**Product:** a palm-sized radio-controlled toy quadcopter with four lit guard rings.

**Who and why**
- For children from 8 years and beginners, who fly indoors and at dusk. They want a light show and something that survives their mistakes.

**Goals**
- Holds its height and flips.
- Every guard ring glows in changing colours, and doesn't dim when the throttle opens.
- Users swap the battery between flights and charge it outside the aircraft.
- Our service desk replaces a worn motor without soldering.

**Targets**
- Fits in a space of 140 x 140 x 40 mm.
- Flying mass 55 g at most.
- Full lift at least 1.3 times its weight on a half-used battery.
- 3.7 V supply, 14 W in hover, 0.11 h (6.6 minutes) a charge.
- Propeller blades stay within the guard rings' outline and height.
- Still flies after falls of 1 m on a hard floor.

**Must work with**
- Our 2.4 GHz hand transmitter, at 20 m or more.

**Standards**
- EN 71-1 and IEC 62115. The battery is reached only with a tool, and the fastener that closes it can't get lost.

**Volume and cost**
- 150,000 a year.
- Factory cost below 9 dollars with battery, without transmitter and box.

**Our shop and suppliers**
- A toy maker with its own assembly lines and toolroom. Regular suppliers do stamping, blow moulding, circuit assembly, zinc casting, turning, thermoforming, injection moulding, wire harnesses, foam cutting, springs, printing and packaging.

---

## What has to be lifted, and for how long

At 14 W, 0.11 h takes 1.54 Wh. A 450 mAh cell at 3.7 V holds 1.67 Wh, weighs 10.5 g and measures 33 x 20 x 9 mm. I aim for 45 g in all. The pieces add up to about 49 g, so I size the lift for that: 12.3 g a rotor in hover.

The crash case is a 1 m fall. The cell then carries 0.0105 x 9.81 x 1 = 0.10 J. Stopped within 2 mm, it pushes with about 50 N on average. A springy stop peaks at twice that, 100 N, and that sizes the battery door.

## Four rings round one cell

The cell lies flat in the middle, in a bay of 48 x 32.4 mm, with the board above it. The rotor axes stand 35.5 mm from both centre lines. There the bay's corners pass about 0.7 mm outside the ring bores, so the rings can hardly move inward. With an outside radius of 28 mm, the craft is 127 mm square.

The cell could also lie above the board. The canopy would then be the battery door, with a screw through its visible face, and the light strips' plugs would be buried under the cell. From below, the door is out of sight and the plugs stay reachable from above.

## Lift from small brushed motors

Brushless motors last longer, but each needs a three-phase driver with six switches. A brushed motor needs one switch and a diode. The cost aim decides for brushed coreless motors of 7 x 16 mm, driving the propellers directly.

The propeller is 42 mm across with a pitch of 23 mm. I estimate 18 g of lift at 34,500 rpm for 0.9 mN m, still to be tested. Four give 72 g, or 1.47 times 49 g. Hover needs 34,500 x √(12.3/18), about 28,500 rpm.

The motor gives 0.56 mN m an ampere, so full lift takes about 1.7 A with friction. It needs 34,500/17,000 = 2.03 V for speed, 0.94 V for its winding and 0.15 V for switch and leads: 3.12 V. A 3.7 V cell behind 0.07 ohm still gives 3.2 V at 7.2 A. That is enough for a cold winding; a hot one takes about 0.2 V more, but 1.3 times the weight needs only 2.9 V. The controller limits each motor to 2.1 A, below the 2.5 A of its plug.

## Rings that glow without weighing much

A solid light guide of this ring's section, about 35 mm², would weigh 5 g even in polypropylene, or 20 g for four. I make the rings hollow, with 0.8 mm walls, and split the whole frame at z = 22. Blow moulding could make a hollow ring, but not put a light strip and screw bosses inside it.

Both halves are translucent polypropylene. It diffuses the light, bends before it breaks, and at 0.9 g/cm³ is lighter than ABS. Each ring holds a flexible strip with four colour LEDs, standing on edge in ribs of the lower frame. A 5 V converter feeds the strips, so the throttle doesn't dim them.

Welding the halves would be the quickest joint, but a worn motor could then not be changed. Twenty 1.4 x 4 screws from below hold them instead.

## Pods that let a motor out again

Three spokes carry each pod. Ribs on a 6.9 mm circle grip the 7 mm can, which stands on a ledge. A snap cap closes the pod. The leads leave the motor's lower end and run in a channel inside the widest spoke. A 0.7 mm slit above the channel passes one 0.6 mm lead at a time, so the motor goes in with its plug already fitted.

The propeller's bore is 0.75 ±0.03 mm on a 0.8 mm shaft, tight by 0.02 to 0.08 mm. A 1 mm gap under the hub takes a pry fork.

## A door for every charge

A snap door would open without a tool, so a screw closes this one. It is an M1.6 x 6 with a neck of 1.1 mm in a collar of 1.25 mm. After 7.4 turns it has left its thread and stays in the door. The thread is a brass insert, because it is used at every charge.

The door spans 42.5 mm from hinge to screw. Under 100 N from the cell it sees about 600 N mm at its slotted part. With two flanges, I is about 46 mm⁴ there and the far edge lies 3.5 mm away, which gives 46 MPa. Polypropylene yields near 30, and a bent door lets children reach the cell, so the door is moulded in polycarbonate, which yields near 60. But it bends only about 1 mm under 100 N, and if the cell stops in under about 1.5 mm, this door yields too. What the spokes and cell add has to be worked out; its hinge and screw collar have to be tested in polycarbonate as well. Four tray walls hold the cell sideways, and a foam pad presses it down.

## Board, leads and canopy

One 0.8 mm FR4 board on four screws carries controller, receiver, gyro, barometer and motor switches. Open-cell foam over the barometer keeps gusts off it. The aerial is a 31 mm quarter-wave wire. Motor and light plugs are pressed in from above. The battery's socket hangs on a pigtail and comes out of the bay, so it is parted in the fingers.

The canopy is ABS, which takes the gloss of a polished mould. It clips on with four hooks.

## Tools for 150,000 a year

All plastic pieces are injection moulded. Both frames, door, caps and propellers leave straight-pull moulds without slides. This asks for draft, for lead channels open below, and for windows over the cap's hooks. Only the canopy needs two slides, for its barbs. The foam pads are die cut.

## Assembly and repair

1. Set the insert in the lower frame and hang the door.
2. Press in the motors, lay their leads and snap on the caps.
3. Screw down the board, then fit the motor plugs, light strips and their plugs.
4. Close the upper frame, whose pegs shut the door's hinge cradles, and drive twenty screws.
5. Fit canopy, propellers, battery and door screw.

To change a motor, the service desk takes off propeller, canopy and upper frame, then plug and cap. Nothing is soldered, but twenty screws come out. I accept that for a frame that can be opened.

## Check against the brief

- **Size:** met, 127 x 127 x 35.5 mm of 140 x 140 x 40 mm.
- **Mass:** met by the sum of the pieces as modelled, about 49 g, which leaves 6 g of 55 g for the board's unmodelled chips and solder; my own aim of 45 g is missed.
- **Lift:** 1.47 times the weight by estimate, against 1.3; to be tested.
- **Power and flight time:** hover takes 3.8 A at 3.7 V, or 14 W, by estimate. 1.67 Wh then gives 7.1 minutes from full to empty, too near 6.6 to be shown; the cell's capacity at 3.8 A has to be measured.
- **Blades within the rings:** met. The tips clear the bore by 1.9 mm, and the blades lie between z = 22.1 and 25.5 in rings from 18 to 26. The rings are open above and below, so a fingertip can still reach a blade. Grilles would cost lift, and flight time that has only half a minute to spare, so the rings are drawn open, and the hazard isn't settled. Before release, tests against EN 71-1 must show that the blunt 0.55 mm blade edges don't injure a finger; if they do, the rings need grilles. The instructions must warn of them.
- **Light:** the supply doesn't follow the throttle. With four LEDs a ring, evenness is to be tested.
- **1 m falls:** not shown. The polycarbonate door sees 46 MPa against 60 if the cell takes 2 mm to stop; if it takes under 1.5 mm, the flanges must be thicker. The whole craft is to be tested.
- **Height hold and flips:** to be tested.
- **Battery behind a tool, captive screw:** the captive screw is met in the layout, the closed door isn't shown yet. A hard pull at the door's middle, estimated at 67 N, gives 67 x 24.3 x 18.2 / 42.5 = 697 N mm, or 53 MPa. That would bend polypropylene for good, and nearly so polycarbonate. So the door has no nail notches: the loosened screw stands out 2.9 mm, and the door is pulled open by its head. A nail may still find some hold in the vents and in the slots for the hinge pins; to be tested against the standards. Above about 76 N this door yields and needs thicker flanges; the standards' pull has to be put in. Heating and short circuits are to be tested against IEC 62115.
- **Battery swap:** met in the layout: one screw opens the door, and the 20 mm wide cell passes between its flanges, 24 mm apart.
- **Motor change without soldering:** met in the layout. The cap's hooks catch squarely and have to be prised outward; whether a cap survives this is to be tested.
- **Range of 20 m:** to be tested.
- **Cost:** not costed; quotes have to show the 9 dollars. Brushed motors, moulds without slides for all but the canopy, and plain screws serve it.

Two ratings are tight. The battery connector's is 9 A, against 8.8 A with all four motors at their limit and the lights on. The motors are rated at 1.8 A, which the limit of 2.1 A lets them exceed at full throttle on a fresh cell; their life is to be tested. The limit must come down to 1.8 A, which still covers full lift at 1.7 A and leaves the connector 7.6 A.

design.py (build123d, millimetres) builds the pieces and their assembly, and ends with product, the parts list, where each made piece names the folder of its shop programs. Its other words: bodies: what moves as one, the first standing still; joins: how the copies of a body hold; joints: a tree, each at 0 in the pose drawn; after: joints that move first; holds_by: the pair that keeps a setting, or hand, or load; lifted: off the floor for this move; flexible: thin and springy; stops: copies that meet at the end of a range; cables: drawn only; order: each copy with the way it comes from, and how far; show: about six seconds of the product at work; comes_out: pulls right out; yearly: how many are made in a year; spec: the ratings, loads, sizes and flows of such a product; turn: leaves its place by turning; lead: screwed in along its way; aside: pushed off its place meanwhile; drives: what moves each axis; balances: it walks, flies, swims or balances; tolerances: datums, sizes and fits that matter, by piece. Part 1 of 2:

FILE: design.py
"""Palm-sized quadcopter with four lit guard rings. The nose points to +x, and the feet stand on z = 0."""
import functools
import math
from bisect import bisect
from itertools import accumulate

from build123d import *


# Frame
ROTOR = 35.5                 # each rotor axis from both centre lines
RING_R, BORE_R = 28, 22.8
RING_HALF, SEAM = 4, 22      # the rings' round edge, and the height at which the two frames meet
BORE_EDGE = 0.6
WALL = 0.8
DRAFT = 1
NOTCH_END, NOTCH_ANGLE = 19.6, 8
WAIST_R = 8                  # joins two rings inside the nose and the tail
CORNERS = [(1, 1), (1, -1), (-1, -1), (-1, 1)]   # front left, front right, rear right, rear left
FLOOR = SEAM - RING_HALF + WALL
ROOF = SEAM + RING_HALF - WALL

# Nose, tail lobes and canopy, as rows of (x, half width, height, fullness)
NOSE = [(22.5, 9.2, 8.4, 2), (24, 9.2, 8.4, 2)]
NOSE_TIP, NOSE_DEPTH = 37.5, 4.6
LOBE = [(-24, 5.3, 8, 2), (-22.5, 5.4, 8.1, 2)]
LOBE_TIP, LOBE_Y, LOBE_DEPTH = -34.5, 3.7, 4.4
CANOPY = [(-24, 10.3, 5.1, 2.3), (-17, 12, 6.8, 2.3), (-8, 12.9, 8.1, 2.3), (1, 13, 8.5, 2.3), (10, 12.6, 8, 2.3), (17, 11.5, 6.8, 2.3), (24, 9.7, 5, 2.3)]
CANOPY_REAR, CANOPY_FRONT = -30, 30
CANOPY_Z, CANOPY_WALL, CANOPY_GAP = 27, 1.1, 0.1
GROOVE_X, GROOVE_W, GROOVE_DEPTH = (-22, 19), 0.9, 0.2
CREASE_Y, CREASE_L, CREASE_W, CREASE_ANGLE = 5.5, 7, 0.6, 16     # from the front groove toward the nose
SHOULDER = 2.3               # the slope from the canopy's foot down to the deck
HATCH_X, HATCH_RIM = (-22.3, 22.3), 1.8          # the opening under the canopy
HOOK_X, HOOK_W, HOOK_Y, HOOK_T, HOOK_BARB = (-9.5, 9.5), 2.4, 11.2, 0.9, 0.4   # where the canopy's sides give to a pinch, between the board's parts and the lights' leads
HOOK_PLAY, HOOK_PRESS = 0.15, 0.03   # under the frame's edge, and against it so that the canopy doesn't buzz

# Pods and spokes
POD_D, POD_Z0, POD_Z1 = 9.6, 1.5, 19.3
FOOT_D = 4.4
POD_BORE = 7.15
GRIP_D, GRIP_W, GRIP_Z = 6.9, 0.7, 17.5      # three straight ribs grip a 7 mm motor can in the drafted bore
SPOKE_W, WIRE_SPOKE_W, CHANNEL_W = 1.3, 3, 1.3
SLIT_W = 0.7                         # over the channel: passes one lead at a time
SPOKE_TOP = (16.4, 21.5)             # at the pod and at the ring
SPOKE_FOOT, WIRE_SPOKE_FOOT = 12.6, 10.5
SPOKE_FLAT_R, SPOKE_END_R, WIRE_SPOKE_END_R = 5.6, 23.6, 26.4
BARB_W, BARB, BARB_PLAY = 2, 0.4, 0.2        # under the cap's lugs
CAP_T, LUG_R, LUG_T, LUG_Z, LUG_ANGLE = 0.8, 5.35, 0.75, 15.1, 74
CAP_HOLE = 3.6                       # clears the motor's shaft

# Screws: thread-forming, 1.4 x 4
SCREW_D, SCREW_L, HEAD_D, HEAD_H = 1.4, 4, 2.7, 1.15
PILOT_D, CLEAR_D, COUNTERBORE_D = 1.1, 1.6, 2.9
RING_SCREW_R = 25.1
ROOT_SCREW = (9.8, 22.8)
END_SCREW = (27.8, 11)
HEAD_Z, BOSS_Z = 19.7, 20.5          # the heads' seat, and where the bosses meet
BOSS_D, BOSS_CHAMFER, CUP_D, SOCKET_CUP_D, SOCKET_DEPTH = 2.8, 0.35, 4.4, 5.2, 0.8

# Battery bay and door
BAY_L, BAY_W, BAY_R, BAY_Z = 48, 32.4, 3, 13
DOOR_T, DOOR_W, DOOR_GAP = 1, 26.5, 0.2
DOOR_FRONT, OPENING_FRONT, EAR_X = 20, 20.9, -21.2
DOOR_Z = BAY_Z + DOOR_T
HINGE_X, HINGE_Z, PIN_D, PIN_END, DOOR_SWING = 18.3, 15.2, 2, 14.8, 99
PIN_PLAY, PIN_CHAMFER, CRADLE_T, CRADLE_Z, PEG_D, PEG_Y = 0.2, 0.3, 0.8, 15.8, 1.6, 14.3
DETENT, DETENT_ANGLE = 0.35, 30      # behind each pin: how far it overlaps the pin's end, and its ramp
FLANGE_T, FLANGE_Z = 1.2, 18.3       # along both edges of the door
BEAM_X, BEAM_STEP_Y = (-23, -21.9), 2.4      # across the door's rear, from the flanges to the screw's boss
PIN_SLOT_X = (13.6, 17.7)
DOOR_SCREW_X, DOOR_TAB_D, DOOR_BOSS_D = -24.2, 4.8, 5.4
DOOR_SCREW_D, DOOR_SCREW_L, DOOR_PITCH, DOOR_HEAD = 1.6, 6, 0.35, (3, 1)     # captive screw M1.6 x 6
NECK_D, THREAD_L = 1.1, 2.4
DOOR_SEAT_Z, COLLAR_D, COLLAR_T, POCKET_D = 13.7, 1.25, 1, 1.9     # the thread backs into the pocket and stops on the collar
INSERT_D, INSERT_L = 2.6, 2.5        # brass, M1.6, as the door is opened for each charge
INSERT_Z = DOOR_SEAT_Z + DOOR_SCREW_L - INSERT_L      # where the door's boss meets the frame's
VENT_ROWS = (3.5, 9.7)
VENTS = [(-20, VENT_ROWS[0], 3.6, 1.6), (-20.5, VENT_ROWS[1], 2.6, 1.4), (-11.2, VENT_ROWS[1], 13, 2.2),
         *((x, y, length, 2) for x, length in ((3.6, 5.4), (12.8, 4.8)) for y in VENT_ROWS)]   # x, y, length, width
PANEL_X, PANEL_L, PANEL_W, PANEL_DEPTH = -9.4, 12.8, 14.4, 0.25
GRILLE_X, GRILLE_L, GRILLE_W, GRILLE_PITCH = -10, 7, 1, 4

# Motor (7 x 16 coreless, shaft 0.8 x 5) and propeller
MOTOR_D, MOTOR_L, SHAFT_D, SHAFT_L, MOTOR_Z = 7, 16, 0.8, 5, 3.4
BUSH_D, BUSH_H = 2.4, 0.6
MOTOR_TOP = MOTOR_Z + MOTOR_L
HUB_D, HUB_Z1, BLADE_Z = 3.8, 28, 23.8
HUB_Z0 = MOTOR_TOP + CAP_T + 1       # a pry fork goes in between cap and hub
HUB_BORE, HUB_LEAD_IN, HUB_BORE_DEPTH = 0.75, 0.6, MOTOR_TOP + SHAFT_L - HUB_Z0      # pressed on until the shaft bottoms
HUB_BORE_BAND = 0.03                 # each way, from a ground core pin: the widest bore still grips the shaft
BLADE = [(1.2, 2.4, 12), (3, 3, 22), (5, 4.4, 24), (7, 6, 23), (9, 7.3, 21), (11, 8.1, 18), (13, 8.4, 16), (15, 8.2, 14),
         (17, 7.4, 12), (18.5, 6.3, 11), (19.7, 4.8, 10.5), (20.5, 3.2, 10), (20.9, 1.6, 10)]   # radius, width, angle for a pitch of 23 mm
BLADE_T, BLADE_EDGE = 0.9, 0.55      # thick enough for PP to fill
BLADE_POSE = (20, 65, 110, 155)
HANDS = (-1, 1, -1, 1)               # 1 turns anticlockwise from above

BOARD_Z, BOARD_T = 24, 0.8
BOARD_TOP = BOARD_Z + BOARD_T
BOARD_HALF = [(-26.6, 2.8), (-23.2, 9.4), (-10.5, 9.4), (-9, 15), (9, 15), (10.5, 9.4), (22, 9.4), (28.5, 4.8), (32.4, 4.8)]
BOARD_CORNER = 1
POST_D, SIDE_POST_Y, FRONT_POST_X = 2.8, 12, 22.4
BOARD_SCREWS = [(0, SIDE_POST_Y), (0, -SIDE_POST_Y), (FRONT_POST_X, 0), (DOOR_SCREW_X, 0)]
CELL_L, CELL_W, CELL_H = 33, 20, 9   # 902030 pouch cell with its protection board, in the middle of the bay
TRAY_GAP, TRAY_T, TRAY_LEAD_IN = 0.3, 0.9, 0.4         # four walls round the cell
TRAY_L, TRAY_W = CELL_L + 2 * TRAY_GAP, CELL_W + 2 * TRAY_GAP
TRAY_Z, TRAY_TOP, STOP_Z = FLANGE_Z + 0.2, BOARD_Z - 0.3, 17.6     # the front wall reaches down to STOP_Z
GUIDE_Y, GUIDE_W, GUIDE_Z, GUIDE_LEAD_IN = 6.8, 1, 16, 1.8         # two ramps under the rear wall
PAD_L, PAD_W, PAD_T, PAD_CORNER = CELL_L, CELL_W, 1.5, 1
BARO_AT, BARO, BARO_PAD, BARO_PAD_T = (3.2, -7.6), (2.5, 2, 0.95), 5, 3   # BMP280
BARO_CUP, BARO_CUP_Z = BARO_PAD - 0.4, BOARD_TOP + BARO_PAD_T      # the cup's room, which grips the pad and presses it over the sensor
STRIP_R, STRIP_T, STRIP_W, STRIP_ENDS = 26.7, 0.2, 2.7, (-171, 128)  # angles from the ring's outward diagonal
RING_FORKS, TAIL_FORKS = (-126, -98, -82, -8, 8, 82, 98), (-168.5, -153)     # beside each boss, and where the strip leaves the ring's wall
FORK_T, FORK_PLAY, FORK_RISE = 0.8, 0.1, 0.8
LED_FIRST, LED_PITCH, LED_SIZE, LED_H = -163, 95, 2, 0.85              # WS2812C-2020
SWITCH_X, SWITCH, LEVER, LEVER_L, SWITCH_TRAVEL, SWITCH_PITCH = 29.8, (3.7, 8.5, 3.5), 1.5, 4, 2, 2.5   # SS12D00G4
SWITCH_HOLE = 0.8
# Molex Pico-EZmate 78171 sockets and 78172 plugs, which are pressed in from above
EZ_PITCH, EZ_DEPTH, EZ_HEIGHT, EZ_WALL, EZ_FLOOR, EZ_SILL = 1.2, 4.5, 1.55, 0.45, 0.25, 0.65
EZ_INSIDE, EZ_OUTSIDE, EZ_TAILS = 3.9, 0.6, 4.4      # from the mouth: to the plug's two ends, and to the socket's solder tails
EZ_LEAD_Z = (EZ_SILL + EZ_HEIGHT) / 2
MOTOR_POLES, LIGHT_POLES = 2, 3
MOTOR_SOCKET_X, LIGHT_SOCKET_X, MOUTH_Y = 18.8, 12.9, 9
# BT2.0 battery connector, its housing
BT2_L, BT2_W, BT2_H, BT2_PITCH, BT2_INSIDE, BT2_OUTSIDE = 7, 6.2, 3.4, 3, 4, 5
PLUG_GRIP = 0.04
WELL_X, WELL_ROOF = -19.9, DOOR_Z + BT2_W + 0.3      # the mated pair stands on edge behind the cell
MOTOR_LEAD, LIGHT_LEAD, CELL_LEAD = 0.6, 0.6, 1.3    # AWG 28, 30 and 22, thin-walled
PIGTAIL_X, PIGTAIL_HOLE, PIGTAIL_SLOT = (-6.4, -3.4), 1.1, CELL_LEAD - 0.1      # plus and minus, and the slot that grips them
PIGTAIL_Y = -(TRAY_W / 2 + TRAY_T + PIGTAIL_SLOT / 2)
AERIAL_AT, AERIAL_Z, AERIAL_L = (-8.3, -4.2), 30, 31

LOW = (Align.CENTER, Align.CENTER, Align.MIN)


def lean(height, angle=DRAFT):
    """How far a drafted wall leans over that height."""
    return height * math.tan(math.radians(angle))


def polar(radius, angle):
    return radius * math.cos(math.radians(angle)), radius * math.sin(math.radians(angle))


def level(z):
    return Plane.XY.offset(z)


def outward(sx, sy):
    return math.degrees(math.atan2(sy, sx))


# Each ring's own frame: on its axis, with +x along the outward diagonal
RINGS = [Location((sx * ROTOR, sy * ROTOR, 0), (0, 0, outward(sx, sy))) for sx, sy in CORNERS]
RING_HOLES = [tuple((ring * Pos(*polar(RING_SCREW_R, a))).position)[:2] for ring in RINGS for a in (-90, 0, 90)]
ROOT_HOLES, END_HOLES = ([(sx * x, sy * y) for sx, sy in CORNERS] for x, y in (ROOT_SCREW, END_SCREW))
FRAME_HOLES = RING_HOLES + ROOT_HOLES + END_HOLES
STRIP_WAYS = [-sx * sy for sx, sy in CORNERS]      # 1 where a strip runs anticlockwise from its leads


# ---- Sculpted bodies

def arch(x, half, high, power):
    """A half section across x, standing on z = 0. power: 2 is an ellipse, more is fuller."""
    tilt = min(lean(abs(high), 1.5), 0.6 * half)
    turns = [k * math.pi / 400 for k in range(401)]
    rise = [abs(math.sin(t)) ** (2 / power) if 0 < k < 400 else 0 for k, t in enumerate(turns)]
    fine = [Vector(x, (half - tilt * r) * math.copysign(abs(math.cos(t)) ** (2 / power), math.cos(t)), high * r) for t, r in zip(turns, rise)]
    run = [0, *accumulate((b - a).length for a, b in zip(fine, fine[1:]))]
    spots = [(bisect(run, s := run[-1] * k / 12) - 1, s) for k in range(1, 12)]
    points = [fine[0], *(fine[i] + (fine[i + 1] - fine[i]) * ((s - run[i]) / (run[i + 1] - run[i])) for i, s in spots), fine[-1]]
    ways = [Vector(0, -tilt, way * high).normalized() * (run[-1] / 12) for way in (1, -1)]
    return Wire([Edge.make_spline(points, ways, parameters=list(range(13)), scale=False), Edge.make_line(fine[-1], fine[0])])


def even(rows, count=20):
    """Rows at even steps, on curves that pass through the given ones and never overshoot them."""
    steps = [math.dist(a[:3], b[:3]) for a, b in zip(rows, rows[1:])]
    rates = [[(v - u) / h for u, v in zip(a, b)] for a, b, h in zip(rows, rows[1:], steps)]
    slopes = [rates[0], *([2 * p * q / (p + q) if p * q > 0 else 0 for p, q in zip(a, b)] for a, b in zip(rates, rates[1:])), rates[-1]]
    out = []
    for i in range(count):
        s, k = i * sum(steps) / (count - 1), 0
        while k < len(steps) - 1 and s > steps[k]:
            s, k = s - steps[k], k + 1
        t, h = s / steps[k], steps[k]
        out.append([(1 + 2 * t) * (1 - t) ** 2 * a + t * (1 - t) ** 2 * h * p + t * t * (3 - 2 * t) * b + t * t * (t - 1) * h * q
                    for a, b, p, q in zip(rows[k], rows[k + 1], slopes[k], slopes[k + 1])])
    return out


def laid(rows, inset, rear=None, front=None):
    """The rows, inset, with a dome out to the x of rear or front. A room runs past an open end."""
    rows = [(x, half - inset, high - inset, power) for x, half, high, power in rows]
    for way, tip in ((1, rear), (-1, front)):
        (x, half, high, power), *rest = rows[::way]
        if tip is None:
            end = [(x - way * inset, half, high, power)]
        else:
            narrows, sinks = ((rest[0][i] - v) / (rest[0][0] - x) for i, v in ((1, half), (2, high)))
            steps = [(f, (tip + way * inset - x) * math.sqrt(1 - f * f)) for f in (0.12, 0.2, 0.3, 0.4, 0.5, 0.6, 0.7, 0.8, 0.87, 0.93, 0.97, 0.99, 1)]
            end = [(x + run, (half + narrows * run) * f, (high + sinks * run) * f, power) for f, run in steps]
        rows = (end + rest)[::way]
    return even(rows, 20 if None in (rear, front) else 30)


def hull(rows, inset, base, side=1, y=0, **tips):
    """A smooth half body along x, above (side 1) or below the height base."""
    return Solid.make_loft([Pos(0, y, base) * arch(x, half, side * high, power) for x, half, high, power in laid(rows, inset, **tips)])


@functools.cache
def bulbs(side, inset=0):
    """The nose and the two tail lobes, above or below the seam."""
    nose = NOSE if side > 0 else [(x, half, NOSE_DEPTH, power) for x, half, _, power in NOSE]
    lobe = LOBE if side > 0 else [(x, half, LOBE_DEPTH, power) for x, half, _, power in LOBE]
    return [hull(nose, inset, SEAM, side, front=NOSE_TIP), *(hull(lobe, inset, SEAM, side, y, rear=LOBE_TIP) for y in (LOBE_Y, -LOBE_Y))]


@functools.cache
def dome(inset=0):
    """The canopy's body."""
    return hull(CANOPY, inset, CANOPY_Z, rear=CANOPY_REAR, front=CANOPY_FRONT)


def canopy_foot(z, side, end):
    """The canopy's outline at height z, grown at its sides and ends."""
    rows = laid([(x, half + side * (1 - (x / CANOPY_FRONT) ** 2) + end * (x / CANOPY_FRONT) ** 2, high, power) for x, half, high, power in CANOPY],
                0, CANOPY_REAR - end, CANOPY_FRONT + end)
    points = [(x, half, z) for x, half, _, _ in rows] + [(x, -half, z) for x, half, _, _ in rows[::-1]]
    return Wire([Edge.make_spline([Vector(p) for p in points], periodic=True, parameters=list(range(len(points) + 1)))])


@functools.cache
def plinth(inset=0):
    """The raised middle of the upper frame, on which the canopy stands."""
    steps = [(SEAM, SHOULDER + 0.9 - inset, 0.7 - inset), (SEAM + RING_HALF - 0.2 - inset, SHOULDER + 0.5 - inset / 4, 0.5 - inset), (CANOPY_Z - inset, 0.3 - inset / 8, 0.2 - inset)]
    return Solid.make_loft([canopy_foot(*step) for step in steps], ruled=True)


@functools.cache
def bore(grow=0, edge=BORE_EDGE):
    """A ring's bore from the seam up, with its draft and rounded edge."""
    r, top = BORE_R + grow, RING_HALF - grow
    with BuildPart() as part:
        with BuildSketch(Plane.XZ) as section:
            if edge:
                Polygon((0, 0), (r, 0), (r + lean(top), top), (r + 2 * edge, top), (r + 2 * edge, top + 1), (0, top + 1), align=None)
                fillet(section.vertices().sort_by_distance((r, top))[0], edge)
            else:
                Polygon((0, 0), (r, 0), (r + lean(top + 1), top + 1), (0, top + 1), align=None)
        revolve(axis=Axis.Z)
    return part.part


@functools.cache
def deck(side, inset=0):
    """The four rings and the web between them, above (side 1) or below the seam."""
    cos, sin = polar(1, NOTCH_ANGLE)
    notch = (ROTOR * cos - (ROTOR - NOTCH_END) * sin - RING_R) / (1 - sin)
    waist_x = ROTOR - math.sqrt((RING_R + WAIST_R) ** 2 - ROTOR ** 2)
    r, centre = RING_R - inset, Vector(ROTOR, ROTOR)
    flank = [Vector(0, NOTCH_END + notch) + Vector(cos, -sin) * (notch + inset), centre + Vector(-cos, sin) * r]
    waist = centre + (Vector(waist_x, 0) - centre).normalized() * r
    with BuildPart() as part:
        with BuildSketch():
            with BuildLine():
                ThreePointArc((-flank[0].X, flank[0].Y), (0, NOTCH_END - inset), flank[0])
                for sx in (1, -1):
                    a, b, c, d = (Vector(sx * p.X, p.Y) for p in (*flank, centre + Vector(*polar(r, 45)), waist))
                    Line(a, b)
                    ThreePointArc(b, c, d)
                mirror(about=Plane.XZ)
                for sx in (1, -1):
                    ThreePointArc((sx * waist.X, waist.Y), (sx * (waist_x - WAIST_R - inset), 0), (sx * waist.X, -waist.Y))
            make_face()
        extrude(amount=RING_HALF - inset, dir=(0, 0, 1))
        fillet(part.faces().sort_by(Axis.Z)[-1].edges(), RING_HALF - inset - 0.1)
        with Locations(*RINGS):
            add(bore(inset, 0 if inset else BORE_EDGE), mode=Mode.SUBTRACT)
    return Pos(0, 0, SEAM) * Rot(0 if side > 0 else 180, 0, 0) * part.part


@functools.cache
def bay(inset=0):
    """The battery bay's box, up into the web; inset, it stands on the door's inner face and goes up to the seam."""
    z = DOOR_Z if inset else BAY_Z
    grow = lean(z - BAY_Z) - inset
    with BuildPart() as part:
        with BuildSketch(level(z)):
            RectangleRounded(BAY_L + 2 * grow, BAY_W + 2 * grow, BAY_R + grow)
        extrude(amount=(SEAM if inset else FLOOR + 1.5) - z, taper=-DRAFT)
    return part.part


# ---- Lower frame

def spoke_top(r):
    return SPOKE_TOP[0] + (SPOKE_TOP[1] - SPOKE_TOP[0]) * (r - SPOKE_FLAT_R) / (BORE_R - SPOKE_FLAT_R)


def spoke_foot(r, foot, end):
    return foot + (SEAM - RING_HALF + 0.1 - foot) * (r - POD_D / 2) / (end - POD_D / 2)


def pod_r(z):
    """The pod is widest where the spokes' tops meet it."""
    return POD_D / 2 + lean(SPOKE_TOP[0] - POD_Z0 - abs(z - SPOKE_TOP[0]), 0.55)


def rib(profile, z0, w0, z1, w1):
    """A rib with that (x, z) profile, w0 wide at z0 and w1 at z1."""
    with BuildPart() as part:
        with BuildSketch(Plane.XZ):
            Polygon(*profile, align=None)
        extrude(amount=max(w0, w1), both=True)
        with BuildSketch(Plane.YZ):
            Polygon((-w0 / 2, z0), (w0 / 2, z0), (w1 / 2, z1), (-w1 / 2, z1), align=None)
        extrude(amount=ROTOR, both=True, mode=Mode.INTERSECT)
    return part.part


@functools.cache
def over_spokes():
    """All that lies above the spokes in a ring, out to the middle of its inner wall."""
    r = BORE_R + WALL / 2
    with BuildPart() as part:
        with BuildSketch(Plane.XZ):
            Polygon((0, SPOKE_TOP[0]), (SPOKE_FLAT_R, SPOKE_TOP[0]), (r, spoke_top(r)), (r, SEAM + 1), (0, SEAM + 1), align=None)
        revolve(axis=Axis.Z)
    return part.part


@functools.cache
def motor_bore():
    """The pod's inside: a well and a slot for the leads, the ledge, three grip ribs, and a lead-in."""
    seat = POD_BORE / 2
    mouth = seat + lean(POD_Z1 - MOTOR_Z, 0.55)
    with BuildPart() as part:
        with BuildSketch(Plane.XZ):
            Polygon((0, 1), (1.3, 1), (1.4, MOTOR_Z), (seat, MOTOR_Z), (mouth, POD_Z1 - 0.3), (mouth + 0.3, POD_Z1), (0, POD_Z1), align=None)
        revolve(axis=Axis.Z)
        grip = rib([(GRIP_D / 2, MOTOR_Z), (mouth + 0.2, MOTOR_Z), (mouth + 0.2, GRIP_Z + 1.4), (GRIP_D / 2, GRIP_Z)], MOTOR_Z, GRIP_W + 0.4, POD_Z1, GRIP_W)
        with PolarLocations(0, 3):
            add(grip, mode=Mode.SUBTRACT)
        with BuildSketch(level(MOTOR_Z)):
            with Locations((-seat / 2, 0)):
                Rectangle(seat - 0.2, CHANNEL_W)
        extrude(amount=POD_Z0 - 0.2 - MOTOR_Z, taper=DRAFT)
    return part.part


@functools.cache
def wire_channel():
    """Open below: through the pod's floor and side, along the wire spoke and into the body (along -x)."""
    r0, r1, r2, r3 = FOOT_D / 2 + 0.1, POD_BORE / 2 - 0.25, POD_D / 2 + 0.4, WIRE_SPOKE_END_R - 0.3
    profile = [(r0, 0), (r3, 0), (r3, spoke_top(r3) - 1), (r2, spoke_top(r2) - 1), (r1, spoke_top(r2) - 1), (r1, POD_Z0 + 1), (r0, POD_Z0 + 1)]
    return Rot(0, 0, 180) * rib(profile, 0, CHANNEL_W + 0.25, SEAM, CHANNEL_W - 0.15)


@functools.cache
def lead_slit():
    """Down through pod, wire spoke and ring wall into the channel, so that a motor is laid in from above with its plug on."""
    r0, r1, r2 = POD_BORE / 2 - 0.25, SPOKE_FLAT_R, BORE_R + WALL + 0.3
    profile = [(r0, spoke_top(r1) - 1.3), (r1, spoke_top(r1) - 1.3), (r2, spoke_top(r2) - 1.3), (r2, SEAM + 1), (r0, SEAM + 1)]
    return Rot(0, 0, 180) * rib(profile, spoke_top(r1) - 2, SLIT_W, SEAM + 1, SLIT_W + 0.17)


@functools.cache
def spider():
    """A pod with its foot, its three spokes and the barbs for the cap."""
    inner, waist = POD_D / 2 - 0.6, SPOKE_TOP[0]
    with BuildPart() as part:
        with BuildSketch(Plane.XZ) as section:
            Polygon((0, 0), (FOOT_D / 2 - 0.15, 0), (FOOT_D / 2, POD_Z0), (POD_D / 2, POD_Z0), (pod_r(waist), waist), (pod_r(POD_Z1), POD_Z1), (0, POD_Z1), align=None)
            fillet([v for v in section.vertices() if (v.Y < 0.1 and v.X > 1) or (abs(v.Y - POD_Z0) < 0.1 and v.X > FOOT_D)], 0.5)
        revolve(axis=Axis.Z)
        for angles, width, foot, end in (((60, -60), SPOKE_W, SPOKE_FOOT, SPOKE_END_R), ((180,), WIRE_SPOKE_W, WIRE_SPOKE_FOOT, WIRE_SPOKE_END_R)):
            profile = [(inner, spoke_foot(inner, foot, end)), (end, spoke_foot(end, foot, end) - 0.2 * (width > 2)), (end, SEAM - 0.2), (inner, SEAM - 0.2)]
            spoke = rib(profile, foot - 1, width - 0.15, SEAM, width + 0.15) - over_spokes()
            with Locations(*(Rot(0, 0, a) for a in angles)):
                add(spoke)
        barb = rib([(inner, waist), (pod_r(waist) + BARB, waist), (pod_r(waist) + BARB, waist + 0.3), (inner, POD_Z1 - 0.3)], waist, BARB_W, POD_Z1, BARB_W - 0.1)
        with PolarLocations(0, 3):
            add(barb)
    return part.part


def post(z0, z1, d_top):
    """A drafted post that narrows upward."""
    return Solid.make_cone(d_top / 2 + lean(z1 - z0, 0.55), d_top / 2, z1 - z0, level(z0))


def pin(z0, z1, d_tip):
    """A drafted pin or pilot hole with its tip at z1."""
    return Solid.make_cone(d_tip / 2 + lean(abs(z1 - z0), 0.55), d_tip / 2, abs(z1 - z0), Plane((0, 0, z0), z_dir=(0, 0, z1 - z0)))


@functools.cache
def screw_wells():
    """The counterbores for the frame's screws, the room for the door's boss, and the hole for the door screw's insert."""
    wells = [Pos(x, y) * pin(SEAM - RING_HALF - 1, HEAD_Z, COUNTERBORE_D) for x, y in FRAME_HOLES]
    return wells + [Pos(DOOR_SCREW_X, 0) * pin(BAY_Z, INSERT_Z, DOOR_TAB_D + 2 * DOOR_GAP),
                    Solid.make_cylinder(INSERT_D / 2, INSERT_L + 0.6, Plane((DOOR_SCREW_X, 0, INSERT_Z)))]


@functools.cache
def switch_slot():
    with BuildPart() as part:
        with BuildSketch(level(SEAM - NOSE_DEPTH - 1)):
            with Locations((SWITCH_X, 0)):
                RectangleRounded(LEVER + 0.6, LEVER + SWITCH_TRAVEL + 1.2, 0.2)
        extrude(amount=3.4)
    return part.part


@functools.cache
def under_posts():
    """The room below the side posts, in which the door's flanges lie."""
    with BuildPart() as part:
        with BuildSketch(level(DOOR_Z)):
            Rectangle(TRAY_L / 2, DOOR_W + 2 * DOOR_GAP)
        extrude(amount=TRAY_Z - DOOR_Z, taper=DRAFT)
    return part.part


@functools.cache
def tray():
    """Four flat walls that take the cell's weight in a crash, each with a lead-in and tied to a post."""
    inner, outer, side = TRAY_L / 2, TRAY_L / 2 + TRAY_T, TRAY_W / 2 + TRAY_T
    with BuildPart() as part:
        with BuildSketch(level(TRAY_Z)):
            RectangleRounded(2 * outer, 2 * side, 0.4 + TRAY_T)
            RectangleRounded(TRAY_L, TRAY_W, 0.4, mode=Mode.SUBTRACT)
        extrude(amount=TRAY_TOP - TRAY_Z, taper=0.55)
        # a finger, behind which the pigtail's leads are pinched below their solder joints
        with BuildSketch(level(TRAY_Z)):
            with Locations((0, -side - PIGTAIL_SLOT)):
                Rectangle(CELL_LEAD - PIGTAIL_X[0], TRAY_T, align=(Align.MAX, Align.MAX))
        extrude(amount=TRAY_TOP - 0.2 - TRAY_Z, taper=0.55)
        # the lead-ins of the sides
        with BuildSketch(Plane.YZ):
            Polygon(*((sy * (TRAY_W / 2 + way * TRAY_LEAD_IN), TRAY_Z + (1 - way) * TRAY_LEAD_IN) for sy, way in ((-1, 1), (1, 1), (1, -1), (-1, -1))), align=None)
        extrude(amount=inner - 0.5, both=True, mode=Mode.SUBTRACT)
        # the front wall's skirt, clear of the door's swing, and the rib behind it
        with BuildSketch(Plane.XZ):
            Polygon((inner, TRAY_Z), (inner, STOP_Z + TRAY_LEAD_IN), (inner + TRAY_LEAD_IN, STOP_Z), (outer, STOP_Z), (outer, TRAY_Z), align=None)
        extrude(amount=TRAY_W / 2 - 0.5, both=True)
        add(rib([(outer - 0.3, STOP_Z), (OPENING_FRONT, STOP_Z), (OPENING_FRONT + 0.05, DOOR_Z), (FRONT_POST_X, DOOR_Z), (FRONT_POST_X, DOOR_Z + CELL_H), (outer - 0.3, DOOR_Z + CELL_H)],
                DOOR_Z, 1.1, BOARD_Z, 0.9))
        # the rib over the battery connector, and a ramp on each side of it
        add(rib([(DOOR_SCREW_X, WELL_ROOF), (0.3 - outer, WELL_ROOF), (0.3 - outer, DOOR_Z + CELL_H), (DOOR_SCREW_X, DOOR_Z + CELL_H)], WELL_ROOF, 1, BOARD_Z, 0.9))
        back = -inner - GUIDE_LEAD_IN - 0.5
        with BuildSketch(*(Plane.XZ.offset(sy * GUIDE_Y) for sy in (1, -1))):
            Polygon((back, GUIDE_Z), (back + 0.5, GUIDE_Z), (-inner, TRAY_Z), (0.3 - outer, WELL_ROOF), (back - 0.05, TRAY_Z), align=None)
        extrude(amount=GUIDE_W / 2, both=True)
    return part.part


@functools.cache
def forks():
    """In a ring's channel: ribs that the light strip stands on, with a finger that keeps it outside the screw bosses, and a stop for its end."""
    root, base, seat = BORE_R + WALL / 2 + 0.1, FLOOR - 0.3, SEAM - STRIP_W / 2
    inner, outer, top = STRIP_R - FORK_PLAY, STRIP_R + STRIP_T + 2 * FORK_PLAY, SEAM + FORK_RISE
    finger = [(inner, seat), (inner - 0.04, SEAM), (inner - 0.5, top), (inner - 1.1, top), (inner - 1.3, seat), (root, seat), (root, base)]
    in_wall = [(RING_SCREW_R, base), (inner, base + 0.9), (RING_R - 0.65, seat)]
    prong = [(outer + 1.1, base), (outer + 1, top), (outer + 0.45, top), (outer + 0.04, SEAM), (outer, seat)]
    stop = [(RING_R - 0.5, SEAM - 0.1), (root, SEAM - 0.1), (root, base)]
    kinds = ((finger + in_wall, RING_FORKS), (finger + prong, TAIL_FORKS), (stop + in_wall, [STRIP_ENDS[1] + 1.5]))
    return [(rib(profile, base, FORK_T + 0.1, top, FORK_T).solid(), angles) for profile, angles in kinds]


@functools.cache
def make_lower_frame():
    opening = DOOR_W / 2 + DOOR_GAP
    inside = BAY_W / 2 - WALL / 2
    with BuildPart() as part:
        # the shell
        add([deck(-1), bay(), *bulbs(-1)])
        with Locations(*RINGS):
            add(spider())
        add([deck(-1, WALL), bay(WALL), *bulbs(-1, WALL)], mode=Mode.SUBTRACT)
        # the door's opening, with slots for its pins
        with BuildSketch(level(BAY_Z)):
            with Locations(((OPENING_FRONT - BAY_L / 2) / 2, 0)):
                RectangleRounded(OPENING_FRONT + BAY_L / 2, 2 * opening, 0.5)
            with Locations((EAR_X + DOOR_GAP, 0)):
                Rectangle(BAY_R + 2, BAY_W + 2, align=(Align.MAX, Align.CENTER))
            with Locations((sum(PIN_SLOT_X) / 2, 0)):
                Rectangle(PIN_SLOT_X[1] - PIN_SLOT_X[0], 2 * (PIN_END + DOOR_GAP))
        extrude(amount=DOOR_T, mode=Mode.SUBTRACT)
        # a wall before each of the door's pins and a ramp behind it: forced past its stop, the door bows over the ramps and comes off whole
        tip, foot = PIN_END - DETENT, PIN_END + DOOR_GAP
        nose = HINGE_X - PIN_D / 2 + PIN_CHAMFER - PIN_PLAY - lean(DETENT, 90 - DETENT_ANGLE)
        front, rear = nose + lean(foot - tip, 90 - DETENT_ANGLE), nose - 0.9
        with BuildSketch(level(DOOR_Z)):
            with Locations((HINGE_X + PIN_D / 2 + PIN_PLAY + CRADLE_T / 2, (opening + inside) / 2)):
                Rectangle(CRADLE_T, inside - opening)
            Polygon((nose, tip), (front, foot), (front, inside), (rear, inside), (rear, foot), (nose - 0.2, tip), align=None)
            mirror(about=Plane.XZ)
        extrude(amount=CRADLE_Z - DOOR_Z)
        # the boss for the door's insert, flat toward the battery connector
        with BuildSketch(level(INSERT_Z)):
            with Locations((DOOR_SCREW_X, 0)):
                Circle(DOOR_BOSS_D / 2)
            with Locations((BEAM_X[1], 0)):
                Rectangle(DOOR_BOSS_D, DOOR_BOSS_D, align=(Align.MIN, Align.CENTER), mode=Mode.SUBTRACT)
        extrude(amount=INSERT_L + 0.6 + WALL, taper=0.55)
        # cups round the screw heads; those by the nose and tail have a socket that locates the upper frame
        cups = [Pos(*at) * post(FLOOR - WALL, BOSS_Z, CUP_D) for at in RING_HOLES + ROOT_HOLES]
        cups += [Pos(*at) * post(FLOOR - WALL, BOSS_Z + SOCKET_DEPTH, SOCKET_CUP_D) for at in END_HOLES]
        add(deck(-1, WALL / 2) & Compound(cups))
        with Locations(*((x, y, BOSS_Z) for x, y in END_HOLES)):
            Cone(BOSS_D / 2 + 0.1, BOSS_D / 2 + 0.2, SEAM - BOSS_Z, align=LOW, mode=Mode.SUBTRACT)
        with Locations(*((x, y, HEAD_Z) for x, y in FRAME_HOLES)):
            Cylinder(CLEAR_D / 2, BOSS_Z - HEAD_Z, align=LOW, mode=Mode.SUBTRACT)
        # posts for the board, tied to the bay's walls
        add([Pos(x, y) * post(INSERT_Z + INSERT_L if x == DOOR_SCREW_X else DOOR_Z, BOARD_Z, POST_D) for x, y in BOARD_SCREWS])
        with BuildSketch(level(DOOR_Z)):
            with Locations(*((0, sy * (SIDE_POST_Y + inside) / 2) for sy in (1, -1))):
                Rectangle(2, inside - SIDE_POST_Y)
        extrude(amount=FLOOR + 1.5 - DOOR_Z, taper=0.55)
        add(under_posts(), mode=Mode.SUBTRACT)
        add([tray(), *(ring * Rot(0, 0, way * angle) * fork for ring, way in zip(RINGS, STRIP_WAYS) for fork, angles in forks() for angle in angles)])
        with Locations(*BOARD_SCREWS):
            add(pin(BOARD_Z, BOARD_Z - SCREW_L - 0.2, PILOT_D), mode=Mode.SUBTRACT)
        add([*screw_wells(), switch_slot()], mode=Mode.SUBTRACT)
        with Locations(*RINGS):
            add([motor_bore(), wire_channel(), lead_slit()], mode=Mode.SUBTRACT)
    return part.part


# ---- Upper frame and canopy

@functools.cache
def hatch():
    """The opening under the canopy, with a notch for each hook, room for the sockets, and a tongue left over the barometer."""
    with BuildPart() as part:
        with BuildSketch(level(CANOPY_Z - WALL - 0.3)):
            add(Face(canopy_foot(0, -HATCH_RIM, -HATCH_RIM)))
            with Locations((sum(HATCH_X) / 2, 0)):
                Rectangle(HATCH_X[1] - HATCH_X[0], BAY_W, mode=Mode.INTERSECT)
            with Locations(*((x, 0) for x in HOOK_X)):
                Rectangle(HOOK_W + 0.4, 2 * (HOOK_Y - HOOK_PRESS))
            RectangleRounded(2 * MOTOR_SOCKET_X + socket_width(MOTOR_POLES) + 0.4, 2 * (MOUTH_Y + EZ_OUTSIDE) + 0.4, 0.4)
            with Locations((BARO_AT[0], BARO_AT[1] - 2)):
                RectangleRounded(BARO_CUP + 3 * WALL, BARO_CUP + 3 * WALL + 4, PAD_CORNER + WALL, mode=Mode.SUBTRACT)
        extrude(amount=2 * WALL, dir=(0, 0, 1))
    return part.part


@functools.cache
def baro_cup(wall=0):
    """The room that holds the barometer's foam pad down on the board, or with a wall the cup round it."""
    top, foot = BARO_CUP_Z + wall, CANOPY_Z - (WALL / 2 if wall else WALL + 0.1)
    with BuildPart() as part:
        with BuildSketch(level(top)):
            with Locations(BARO_AT):
                RectangleRounded(BARO_CUP + 2 * wall, BARO_CUP + 2 * wall, PAD_CORNER + wall)
        extrude(amount=foot - top, taper=-DRAFT)
    return part.part


@functools.cache
def boss():
    """A screw boss of the upper frame, with a lead-in."""
    plain = pin(SEAM + RING_HALF, BOSS_Z, BOSS_D)
    return plain.chamfer(BOSS_CHAMFER, None, plain.faces().sort_by(Axis.Z)[0].edges())


def tied_boss(radius):
    """A screw boss at that radius in a ring, with a rib to the inner wall (along -x)."""
    with BuildPart() as part:
        add(boss())
        with BuildSketch(level(SEAM + RING_HALF)):
            Rectangle(radius - BORE_R, 1.6, align=(Align.MAX, Align.CENTER))
        extrude(amount=-RING_HALF, taper=DRAFT)
    return part.part


@functools.cache
def make_upper_frame():
    with BuildPart() as part:
        add([deck(1), plinth(), *bulbs(1)])
        add([deck(1, WALL), plinth(WALL), *bulbs(1, WALL), hatch()], mode=Mode.SUBTRACT)
        # screw bosses, each in a ring tied to its inner wall
        bosses = [Pos(*at) * boss() for at in ROOT_HOLES]
        for x, y in RING_HOLES + END_HOLES:
            dx, dy = x - math.copysign(ROTOR, x), y - math.copysign(ROTOR, y)
            bosses.append(Location((x, y, 0), (0, 0, outward(dx, dy))) * tied_boss(math.hypot(dx, dy)).solid())
        add(deck(1, WALL / 2).fuse(deck(-1, WALL / 2)) & Compound(bosses))
        with Locations(*FRAME_HOLES):
            add(pin(BOSS_Z, HEAD_Z + SCREW_L + 0.7, PILOT_D), mode=Mode.SUBTRACT)
        # pegs that close the cradles of the door's hinge
        with Locations(*((HINGE_X, sy * PEG_Y) for sy in (1, -1))):
            add(pin(ROOF + WALL / 2, HINGE_Z + PIN_D / 2 + PIN_PLAY, PEG_D))
        add(baro_cup(WALL))
        add(baro_cup(), mode=Mode.SUBTRACT)
    return part.part


@functools.cache
def hooks():
    """Four tabs that carry on the canopy's wall, each with a barb under the upper frame; a pinch on the canopy's middle frees them."""
    catch, y0 = CANOPY_Z - WALL - HOOK_PLAY, HOOK_Y - HOOK_T
    with BuildPart() as part:
        with BuildSketch(*(Plane.YZ.offset(x) for x in HOOK_X)):
            Polygon((y0, catch - 1), (HOOK_Y - 0.15, catch - 1), (HOOK_Y + HOOK_BARB, catch - 0.2), (HOOK_Y + HOOK_BARB, catch), (HOOK_Y, catch),
                    (HOOK_Y, CANOPY_Z), (y0, CANOPY_Z), align=None)
        extrude(amount=HOOK_W / 2, both=True)
        with BuildSketch(level(CANOPY_Z)):
            with Locations(*((x, y0) for x in HOOK_X)):
                Rectangle(HOOK_W, 3, align=(Align.CENTER, Align.MIN))
        roots = extrude(amount=5, taper=-DRAFT, mode=Mode.PRIVATE)
        add(dome(CANOPY_WALL / 2) & roots)
        mirror(about=Plane.XZ)
    return part.part


@functools.cache
def grooves():
    """Two shallow grooves across the canopy, one along its back between them, and two creases that close in on the nose."""
    with BuildPart() as part:
        with BuildSketch(level(CANOPY_Z + 0.8)):
            with Locations(*((x, 0) for x in GROOVE_X)):
                Rectangle(GROOVE_W, BAY_W)
            with Locations((sum(GROOVE_X) / 2, 0)):
                Rectangle(GROOVE_X[1] - GROOVE_X[0], GROOVE_W)
            with Locations(*(Location((GROOVE_X[1], sy * CREASE_Y), -sy * CREASE_ANGLE) for sy in (1, -1))):
                Rectangle(CREASE_L, CREASE_W, align=(Align.MIN, Align.CENTER))
        extrude(amount=12)
        add(dome(GROOVE_DEPTH), mode=Mode.SUBTRACT)
    return part.part


@functools.cache
def make_canopy():
    with BuildPart() as part:
        add(dome())
        add([dome(CANOPY_WALL), grooves()], mode=Mode.SUBTRACT)
        add(hooks())
        add(bulbs(1, -CANOPY_GAP), mode=Mode.SUBTRACT)
    return part.part


# ---- Battery door, motor cap and propellers

@functools.cache
def make_battery_door():
    with BuildPart() as part:
        with BuildSketch(level(BAY_Z)):
            RectangleRounded(BAY_L, BAY_W, BAY_R)
            with Locations((EAR_X, 0)):
                Rectangle(BAY_L, BAY_W, align=(Align.MIN, Align.CENTER), mode=Mode.SUBTRACT)
                Rectangle(DOOR_FRONT - EAR_X, DOOR_W, align=(Align.MIN, Align.CENTER))
            with Locations((DOOR_SCREW_X, 0)):
                Circle(DOOR_TAB_D / 2)
        extrude(amount=DOOR_T)
        fillet(part.edges().filter_by(Axis.Y).group_by(Axis.X)[-1].sort_by(Axis.Z)[0], 0.9)
        # flanges, which stiffen the door and bear on the side posts when it is pushed in, and the hinge pins
        front = HINGE_X + PIN_D / 2 + 0.2
        with BuildSketch(Plane.XZ.offset(-DOOR_W / 2)):
            Polygon((BEAM_X[0] + 0.3, DOOR_Z), (front, DOOR_Z), (front - 0.05, HINGE_Z + PIN_D / 2), (front - 3, FLANGE_Z), (-POST_D, FLANGE_Z), (BEAM_X[0] + 0.3, INSERT_Z - 0.5), align=None)
        flange = extrude(amount=FLANGE_T + 0.1, mode=Mode.PRIVATE)
        with BuildSketch(level(DOOR_Z)):
            with Locations((0, DOOR_W / 2 - FLANGE_T / 2)):
                Rectangle(BAY_L, FLANGE_T)
        flange &= extrude(amount=FLANGE_Z - DOOR_Z, taper=0.6, mode=Mode.PRIVATE)
        with BuildSketch(Plane.XZ.offset(-PIN_END)):
            with Locations((HINGE_X, HINGE_Z)):
                Circle(PIN_D / 2)
        stub = extrude(amount=PIN_END - DOOR_W / 2 + FLANGE_T / 2, mode=Mode.PRIVATE)
        stub = stub.chamfer(PIN_CHAMFER, None, stub.faces().sort_by(Axis.Y)[-1].edges())
        add([flange, stub])
        mirror([flange, stub], about=Plane.XZ)
        # a beam that carries the flanges' load to the screw's boss, and steps down under the frame's
        with BuildSketch(Plane.YZ.offset(BEAM_X[0])):
            Polygon((0, DOOR_Z), (DOOR_W / 2 - 0.2, DOOR_Z), (DOOR_W / 2 - 0.25, INSERT_Z - 0.5), (BEAM_STEP_Y + 1, FLANGE_Z), (BEAM_STEP_Y, INSERT_Z), (0, INSERT_Z), align=None)
            mirror(about=Plane.YZ)
        beam = extrude(amount=BEAM_X[1] - BEAM_X[0], mode=Mode.PRIVATE)
        with BuildSketch(level(DOOR_Z)):
            with Locations((sum(BEAM_X) / 2, 0)):
                Rectangle(BEAM_X[1] - BEAM_X[0], DOOR_W)
        add(beam & extrude(amount=FLANGE_Z - DOOR_Z, taper=0.6, mode=Mode.PRIVATE))
        # the boss, with the seat of the screw's head, the collar and the pocket
        with Locations((DOOR_SCREW_X, 0)):
            add(post(DOOR_Z, INSERT_Z, DOOR_TAB_D - 2 * lean(INSERT_Z - DOOR_Z, 0.55)))
            add([pin(BAY_Z, DOOR_SEAT_Z, DOOR_HEAD[0] + 0.3), pin(INSERT_Z, DOOR_SEAT_Z + COLLAR_T, POCKET_D)], mode=Mode.SUBTRACT)
        with Locations((DOOR_SCREW_X, 0, DOOR_SEAT_Z)):
            Cylinder(COLLAR_D / 2, COLLAR_T, align=LOW, mode=Mode.SUBTRACT)
        with BuildSketch(level(BAY_Z)):
            with Locations((PANEL_X, 0)):
                RectangleRounded(PANEL_L, PANEL_W, 0.8)
        extrude(amount=PANEL_DEPTH, mode=Mode.SUBTRACT)
        with BuildSketch(level(BAY_Z)):
            for x, y, length, width in VENTS:
                with Locations((x, y), (x, -y)):
                    SlotOverall(length, width)
            with Locations((GRILLE_X, 0)), GridLocations(0, GRILLE_PITCH, 1, 4):
                SlotOverall(GRILLE_L, GRILLE_W)
        extrude(amount=DOOR_T, mode=Mode.SUBTRACT)
    return part.part


@functools.cache
def cap_windows():
    """The slits in the cap's top through which the mould forms its hooks."""
    with BuildPart() as part:
        with BuildSketch(level(SPOKE_TOP[0] - BARB_PLAY)):
            Circle(LUG_R)
            Circle(LUG_R - 1, mode=Mode.SUBTRACT)
            with PolarLocations(LUG_R, 3):
                Rectangle(3, BARB_W + 0.4, mode=Mode.INTERSECT)
        extrude(amount=MOTOR_TOP + CAP_T - SPOKE_TOP[0] + 1)
    return part.part


@functools.cache
def make_motor_cap():
    top, outer, catch, grip = MOTOR_TOP + CAP_T, LUG_R + LUG_T, SPOKE_TOP[0] - BARB_PLAY, pod_r(SPOKE_TOP[0]) - 0.03
    with BuildPart() as part:
        with BuildSketch(Plane.XZ) as section:
            Polygon((0, MOTOR_TOP), (LUG_R, MOTOR_TOP), (LUG_R + 0.05, LUG_Z), (outer + 0.05, LUG_Z), (outer - 0.03, top), (0, top), align=None)
            fillet(section.vertices().group_by(Axis.Y)[-1].sort_by(Axis.X)[-1], 1.2)
        revolve(axis=Axis.Z)
        # three lugs are left, between the spokes
        gap = 120 - LUG_ANGLE
        with BuildSketch(level(LUG_Z)):
            with PolarLocations(0, 3, 60):
                Polygon((0, 0), polar(2 * outer, -gap / 2), polar(2 * outer, gap / 2), align=None)
            Circle(pod_r(POD_Z1), mode=Mode.SUBTRACT)
        extrude(amount=top - LUG_Z, taper=-0.6, mode=Mode.SUBTRACT)
        add(cap_windows(), mode=Mode.SUBTRACT)
        # a hook with a lead-in inside each lug; it presses on the pod, so that the cap doesn't buzz
        hook = rib([(LUG_R + 0.1, LUG_Z), (LUG_R + 0.2, LUG_Z), (LUG_R + 0.2, catch), (grip, catch), (grip, catch - 0.3)], LUG_Z, BARB_W, catch, BARB_W)
        with PolarLocations(0, 3):
            add(hook)
        with Locations((0, 0, MOTOR_TOP)):
            Cylinder(CAP_HOLE / 2, CAP_T, align=LOW, mode=Mode.SUBTRACT)
    return part.part


def chord(radius, width, angle, hand):
    """The middles of a blade section's two edges; the leading edge is the higher."""
    return [Vector(radius, sy * width / 2, BLADE_Z + hand * sy * lean(width / 2, angle)) for sy in (-1, 1)]


def propeller(hand):
    edge, sections = Vector(0, 0, BLADE_EDGE / 2), []
    for radius, width, angle in BLADE:
        a, b = chord(radius, width, angle, hand)
        crown = (a + b) / 2 + Vector(0, 0, BLADE_T / math.cos(math.radians(angle)) - BLADE_EDGE / 2 if width > 2 else BLADE_T / 2)
        sections.append(Face(Wire([Edge.make_line(a + edge, a - edge), Edge.make_line(a - edge, b - edge), Edge.make_line(b - edge, b + edge),
                                   Edge.make_spline([b + edge, crown, a + edge])])))
    r = HUB_D / 2
    with BuildPart() as part:
        blade = loft(sections)
        add(blade.rotate(Axis.Z, 180))
        with BuildSketch(Plane.XZ) as section:
            Polygon((0, HUB_Z0), (r - 0.4, HUB_Z0), (r, BLADE_Z - 1), (r, BLADE_Z + 1), (r - 0.05, HUB_Z1), (0, HUB_Z1), align=None)
            fillet(section.vertices().group_by(Axis.Y)[-1].sort_by(Axis.X)[-1], 1.5)
        revolve(axis=Axis.Z)
        with Locations((0, 0, HUB_Z0)):
            Cylinder(HUB_BORE / 2, HUB_BORE_DEPTH, align=LOW, mode=Mode.SUBTRACT)
            Cone(HUB_BORE / 2 + 0.3, HUB_BORE / 2, HUB_LEAD_IN, align=LOW, mode=Mode.SUBTRACT)
    return part.part


@functools.cache
def make_propeller_ccw():
    return propeller(1)


@functools.cache
def make_propeller_cw():
    with BuildPart() as part:
        add(mirror(make_propeller_ccw(), about=Plane.XZ, mode=Mode.PRIVATE))
    return part.part


# ---- Flight board and foam pads

def on_board(x, y, angle, side):
    """A place on the board's top (side 1) or underside, with +x turned by angle and +z pointing away from the board."""
    return Pos(x, y, BOARD_TOP if side > 0 else BOARD_Z) * Rot(0, 0, angle) * Rot(0 if side > 0 else 180, 0, 0)


MOTOR_SOCKETS, LIGHT_SOCKETS = ([on_board(sx * x, sy * MOUTH_Y, outward(0, sy), 1) for sx, sy in CORNERS] for x in (MOTOR_SOCKET_X, LIGHT_SOCKET_X))
SWITCH_PLACE = on_board(SWITCH_X, 0, 0, -1)
CELL_SOCKET = Location(Plane((WELL_X - BT2_H / 2, (BT2_L - BT2_OUTSIDE) / 2, DOOR_Z + BT2_W / 2), x_dir=(0, 1, 0), z_dir=(1, 0, 0)))


def poles(count, pitch=EZ_PITCH):
    return [(k - (count - 1) / 2) * pitch for k in range(count)]

def socket_width(count):
    return (count + 1.5) * EZ_PITCH


@functools.cache
def make_flight_board():
    with BuildPart() as part:
        with BuildSketch() as outline:
            Polygon(*((x, -y) for x, y in BOARD_HALF), *BOARD_HALF[::-1], align=None)
            fillet(outline.vertices(), BOARD_CORNER)
            with Locations(*BOARD_SCREWS):
                Circle(CLEAR_D / 2, mode=Mode.SUBTRACT)
            with Locations(*((x, PIGTAIL_Y) for x in PIGTAIL_X)):
                Circle(PIGTAIL_HOLE / 2, mode=Mode.SUBTRACT)
            with Locations((SWITCH_X, 0)), GridLocations(0, SWITCH_PITCH, 1, 3):
                Circle(SWITCH_HOLE / 2, mode=Mode.SUBTRACT)
        extrude(amount=BOARD_T)
    return part.part


def pad(length, width, thickness):
    with BuildPart() as part:
        with BuildSketch():
            RectangleRounded(length, width, PAD_CORNER)
        extrude(amount=thickness)
    return part.part


@functools.cache
def make_battery_pad():
    return pad(PAD_L, PAD_W, PAD_T)


@functools.cache
def make_barometer_pad():
    return pad(BARO_PAD, BARO_PAD, BARO_PAD_T)


# ---- Bought parts

def pan_screw(d, length, head_d, head_h, tip_d, point):
    with BuildPart() as part:
        with BuildSketch(Plane.XZ) as section:
            Polygon((0, -length), (tip_d / 2, -length), (d / 2, point - length), (d / 2, 0), (head_d / 2, 0), (head_d / 2, head_h), (0, head_h), align=None)
            fillet(section.vertices().group_by(Axis.Y)[-1].sort_by(Axis.X)[-1], 0.5)
        revolve(axis=Axis.Z)
        with BuildSketch(level(head_h)):
            Rectangle(1.5, 0.35)
            Rectangle(0.35, 1.5)
        extrude(amount=-0.6, mode=Mode.SUBTRACT)
    return part.part


@functools.cache
def make_screw():
    return pan_screw(SCREW_D, SCREW_L, HEAD_D, HEAD_H, 0.3, 0.8 * SCREW_D)


@functools.cache
def make_door_screw():
    """A captive screw: its shank is necked below the thread's root, up to the head."""
    with BuildPart() as part:
        add(pan_screw(DOOR_SCREW_D, DOOR_SCREW_L, *DOOR_HEAD, 1.2, 0.2))
        with BuildSketch():
            Circle(DOOR_SCREW_D)
            Circle(NECK_D / 2, mode=Mode.SUBTRACT)
        extrude(amount=THREAD_L - DOOR_SCREW_L, mode=Mode.SUBTRACT)
    return part.part


@functools.cache
def make_door_insert():
    """Drawn at the size of its hole, without the knurl that melts into the boss"""
    with BuildPart() as part:
        with BuildSketch():
            Circle(INSERT_D / 2)
            Circle(DOOR_SCREW_D / 2, mode=Mode.SUBTRACT)
        extrude(amount=-INSERT_L)
    return part.part


@functools.cache
def make_motor():
    """Can, end cap, inner magnet and the two sintered bushes, standing on z = 0."""
    r, shaft = MOTOR_D / 2, SHAFT_D / 2 + 0.02
    with BuildPart() as part:
        with BuildSketch(Plane.XZ):
            Polygon((0, 0), (r - 0.3, 0), (r, 0.3), (r, MOTOR_L - 0.3), (r - 0.3, MOTOR_L), (BUSH_D / 2, MOTOR_L), (BUSH_D / 2, MOTOR_L + BUSH_H),
                    (shaft, MOTOR_L + BUSH_H), (shaft, 4.2), (2.3, 4.2), (2.3, MOTOR_L - 0.6), (r - 0.35, MOTOR_L - 0.6), (r - 0.35, 2.4), (1, 2.4), (1, 1), (0, 1), align=None)
        revolve(axis=Axis.Z)
    return part.part


@functools.cache
def make_motor_rotor():
    """Shaft, commutator and self-supporting winding."""
    shaft, tip = SHAFT_D / 2, MOTOR_L + SHAFT_L
    with BuildPart() as part:
        with BuildSketch(Plane.XZ):
            Polygon((0, 1.05), (0.7, 1.05), (0.7, 2.8), (2.95, 2.8), (2.95, MOTOR_L - 1.4), (2.5, MOTOR_L - 1.4), (2.5, 3.6), (1, 3.6), (1, 4.15), (shaft, 4.15),
                    (shaft, tip - 0.15), (shaft - 0.15, tip), (0, tip), align=None)
        revolve(axis=Axis.Z)
    return part.part


@functools.cache
def make_light_strip():
    """A flexible strip on edge, bent round a ring, with its four LEDs facing in."""
    with BuildPart() as part:
        with BuildSketch(Plane.XZ.rotated((0, 0, STRIP_ENDS[0]))):
            with Locations((STRIP_R + STRIP_T / 2, 0)):
                Rectangle(STRIP_T, STRIP_W)
        revolve(axis=Axis.Z, revolution_arc=STRIP_ENDS[1] - STRIP_ENDS[0])
        with PolarLocations(STRIP_R + 0.05, 4, LED_FIRST, 4 * LED_PITCH):
            Box(LED_H + 0.05, LED_SIZE, LED_SIZE, align=(Align.MAX, Align.CENTER, Align.CENTER))
    return part.part


@functools.cache
def make_barometer():
    """The pressure sensor's metal lid, with its vent."""
    with BuildPart() as part:
        with BuildSketch():
            RectangleRounded(*BARO[:2], 0.2)
        extrude(amount=BARO[2])
        with Locations((0.7, 0.5, BARO[2])):
            Hole(0.15, 0.3)
    return part.part


@functools.cache
def make_battery():
    """The pouch cell, with its protection board taped in at the +x end."""
    with BuildPart() as part:
        with BuildSketch(Plane.YZ.offset(-CELL_L / 2)):
            with Locations((0, CELL_H / 2)):
                RectangleRounded(CELL_W, CELL_H, 1.5)
        extrude(amount=CELL_L)
        fillet(part.faces().sort_by(Axis.X)[0].edges(), 1)
        with Locations((CELL_L / 2, 0, CELL_H)):
            Box(7, CELL_W, 3, mode=Mode.SUBTRACT)
    return part.part


@functools.cache
def socket(count):
    """A Pico-EZmate socket, open above, with a key in one corner: it stands on z = 0, and the leads leave at x = 0 toward +x."""
    with BuildPart() as part:
        Box(EZ_DEPTH, socket_width(count), EZ_HEIGHT, align=(Align.MAX, Align.CENTER, Align.MIN))
        add(plug(count, 0), mode=Mode.SUBTRACT)
    return part.part


@functools.cache
def plug(count, grip=PLUG_GRIP):
    """The socket's plug, where it sits when pressed home. Its nose, by which it is lifted, lies over the socket's sill."""
    back, front, side = -EZ_INSIDE - grip / 2, grip / 2 - EZ_WALL, (socket_width(count) + grip) / 2 - EZ_WALL
    with BuildPart() as part:
        with BuildSketch(level(EZ_FLOOR)):
            Polygon((back, -side), (front, -side), (front, side), (back + 0.8, side), (back, side - 0.8), align=None)
        extrude(amount=EZ_HEIGHT - EZ_FLOOR)
        with Locations((EZ_OUTSIDE, 0, EZ_SILL)):
            Box(EZ_OUTSIDE + 2 * EZ_WALL, count * EZ_PITCH - 0.3, EZ_HEIGHT - EZ_SILL, align=(Align.MAX, Align.CENTER, Align.MIN))
    return part.part


@functools.cache
def make_battery_socket():
    """The pigtail's socket with its keyway: it lies on z = 0, and its mouth at x = 0 faces +x."""
    with BuildPart() as part:
        Box(BT2_L, BT2_W, BT2_H, align=(Align.MAX, Align.CENTER, Align.MIN))
        with Locations((0, 0, BT2_H / 2)):
            Box(BT2_INSIDE, BT2_W - 1, BT2_H - 1, align=(Align.MAX, Align.CENTER, Align.CENTER), mode=Mode.SUBTRACT)
            Box(BT2_INSIDE, 1.1, BT2_H, align=(Align.MAX, Align.CENTER, Align.MIN), mode=Mode.SUBTRACT)
    return part.part


@functools.cache
def make_battery_plug():
    """The cell's plug with its key and a waisted grip, where it sits when pushed home."""
    with BuildPart() as part:
        with Locations((0, 0, BT2_H / 2)):
            body = Box(BT2_INSIDE, BT2_W - 1 + PLUG_GRIP, BT2_H - 1, align=(Align.MAX, Align.CENTER, Align.CENTER))
            chamfer(body.faces().sort_by(Axis.X)[0].edges(), 0.3)
            Box(BT2_OUTSIDE, BT2_W, BT2_H, align=(Align.MIN, Align.CENTER, Align.CENTER))
            Box(BT2_INSIDE - 0.5, 0.9, BT2_H / 2 - 0.1, align=(Align.MAX, Align.CENTER, Align.MIN))
        with Locations((BT2_OUTSIDE / 2, 0, 0), (BT2_OUTSIDE / 2, 0, BT2_H)):
            Box(BT2_OUTSIDE - 2, BT2_W, 0.8, mode=Mode.SUBTRACT)
    return part.part


@functools.cache
def make_switch():
    """The slide switch's case and pins, standing on z = 0."""
    with BuildPart() as part:
        Box(*SWITCH, align=LOW)
        with Locations((0, 0, 1.5)):
            Box(SWITCH[0] - 0.8, 4 + SWITCH_TRAVEL, 1.6, align=LOW, mode=Mode.SUBTRACT)
            Box(LEVER + 0.1, LEVER + SWITCH_TRAVEL + 0.2, SWITCH[2], align=LOW, mode=Mode.SUBTRACT)
        with Locations((0, 0, -BOARD_T - 0.3)), GridLocations(0, SWITCH_PITCH, 1, 3):
            Cylinder(SWITCH_HOLE / 2 - 0.1, BOARD_T + 0.3, align=LOW)
    return part.part


@functools.cache
def make_switch_slider():
    with BuildPart() as part:
        with Locations((0, 0, 1.5)):
            Box(SWITCH[0] - 0.9, 4, 1.6, align=LOW)
            Box(LEVER, LEVER, SWITCH[2] + LEVER_L - 1.5, align=LOW)
    return part.part


# ---- Leads, all

STRIP_PLACES = [ring * Pos(0, 0, SEAM) * Rot(0 if way > 0 else 180, 0, 0) for ring, way in zip(RINGS, STRIP_WAYS)]


def via(place, point, way):
    """A point of a cable and its direction there, both given in the frame of place."""
    at = (place * Pos(*point)).position
    return ["frame", list(at), list(((place * Pos(*(Vector(point) + Vector(way)))).position - at).normalized())]


def in_corner(k, point, way):
    """The same, given for the front left corner and mirrored into corner k."""
    sx, sy = CORNERS[k]
    return via(Location(), *((sx * x, sy * y, z) for x, y, z in (point, way)))
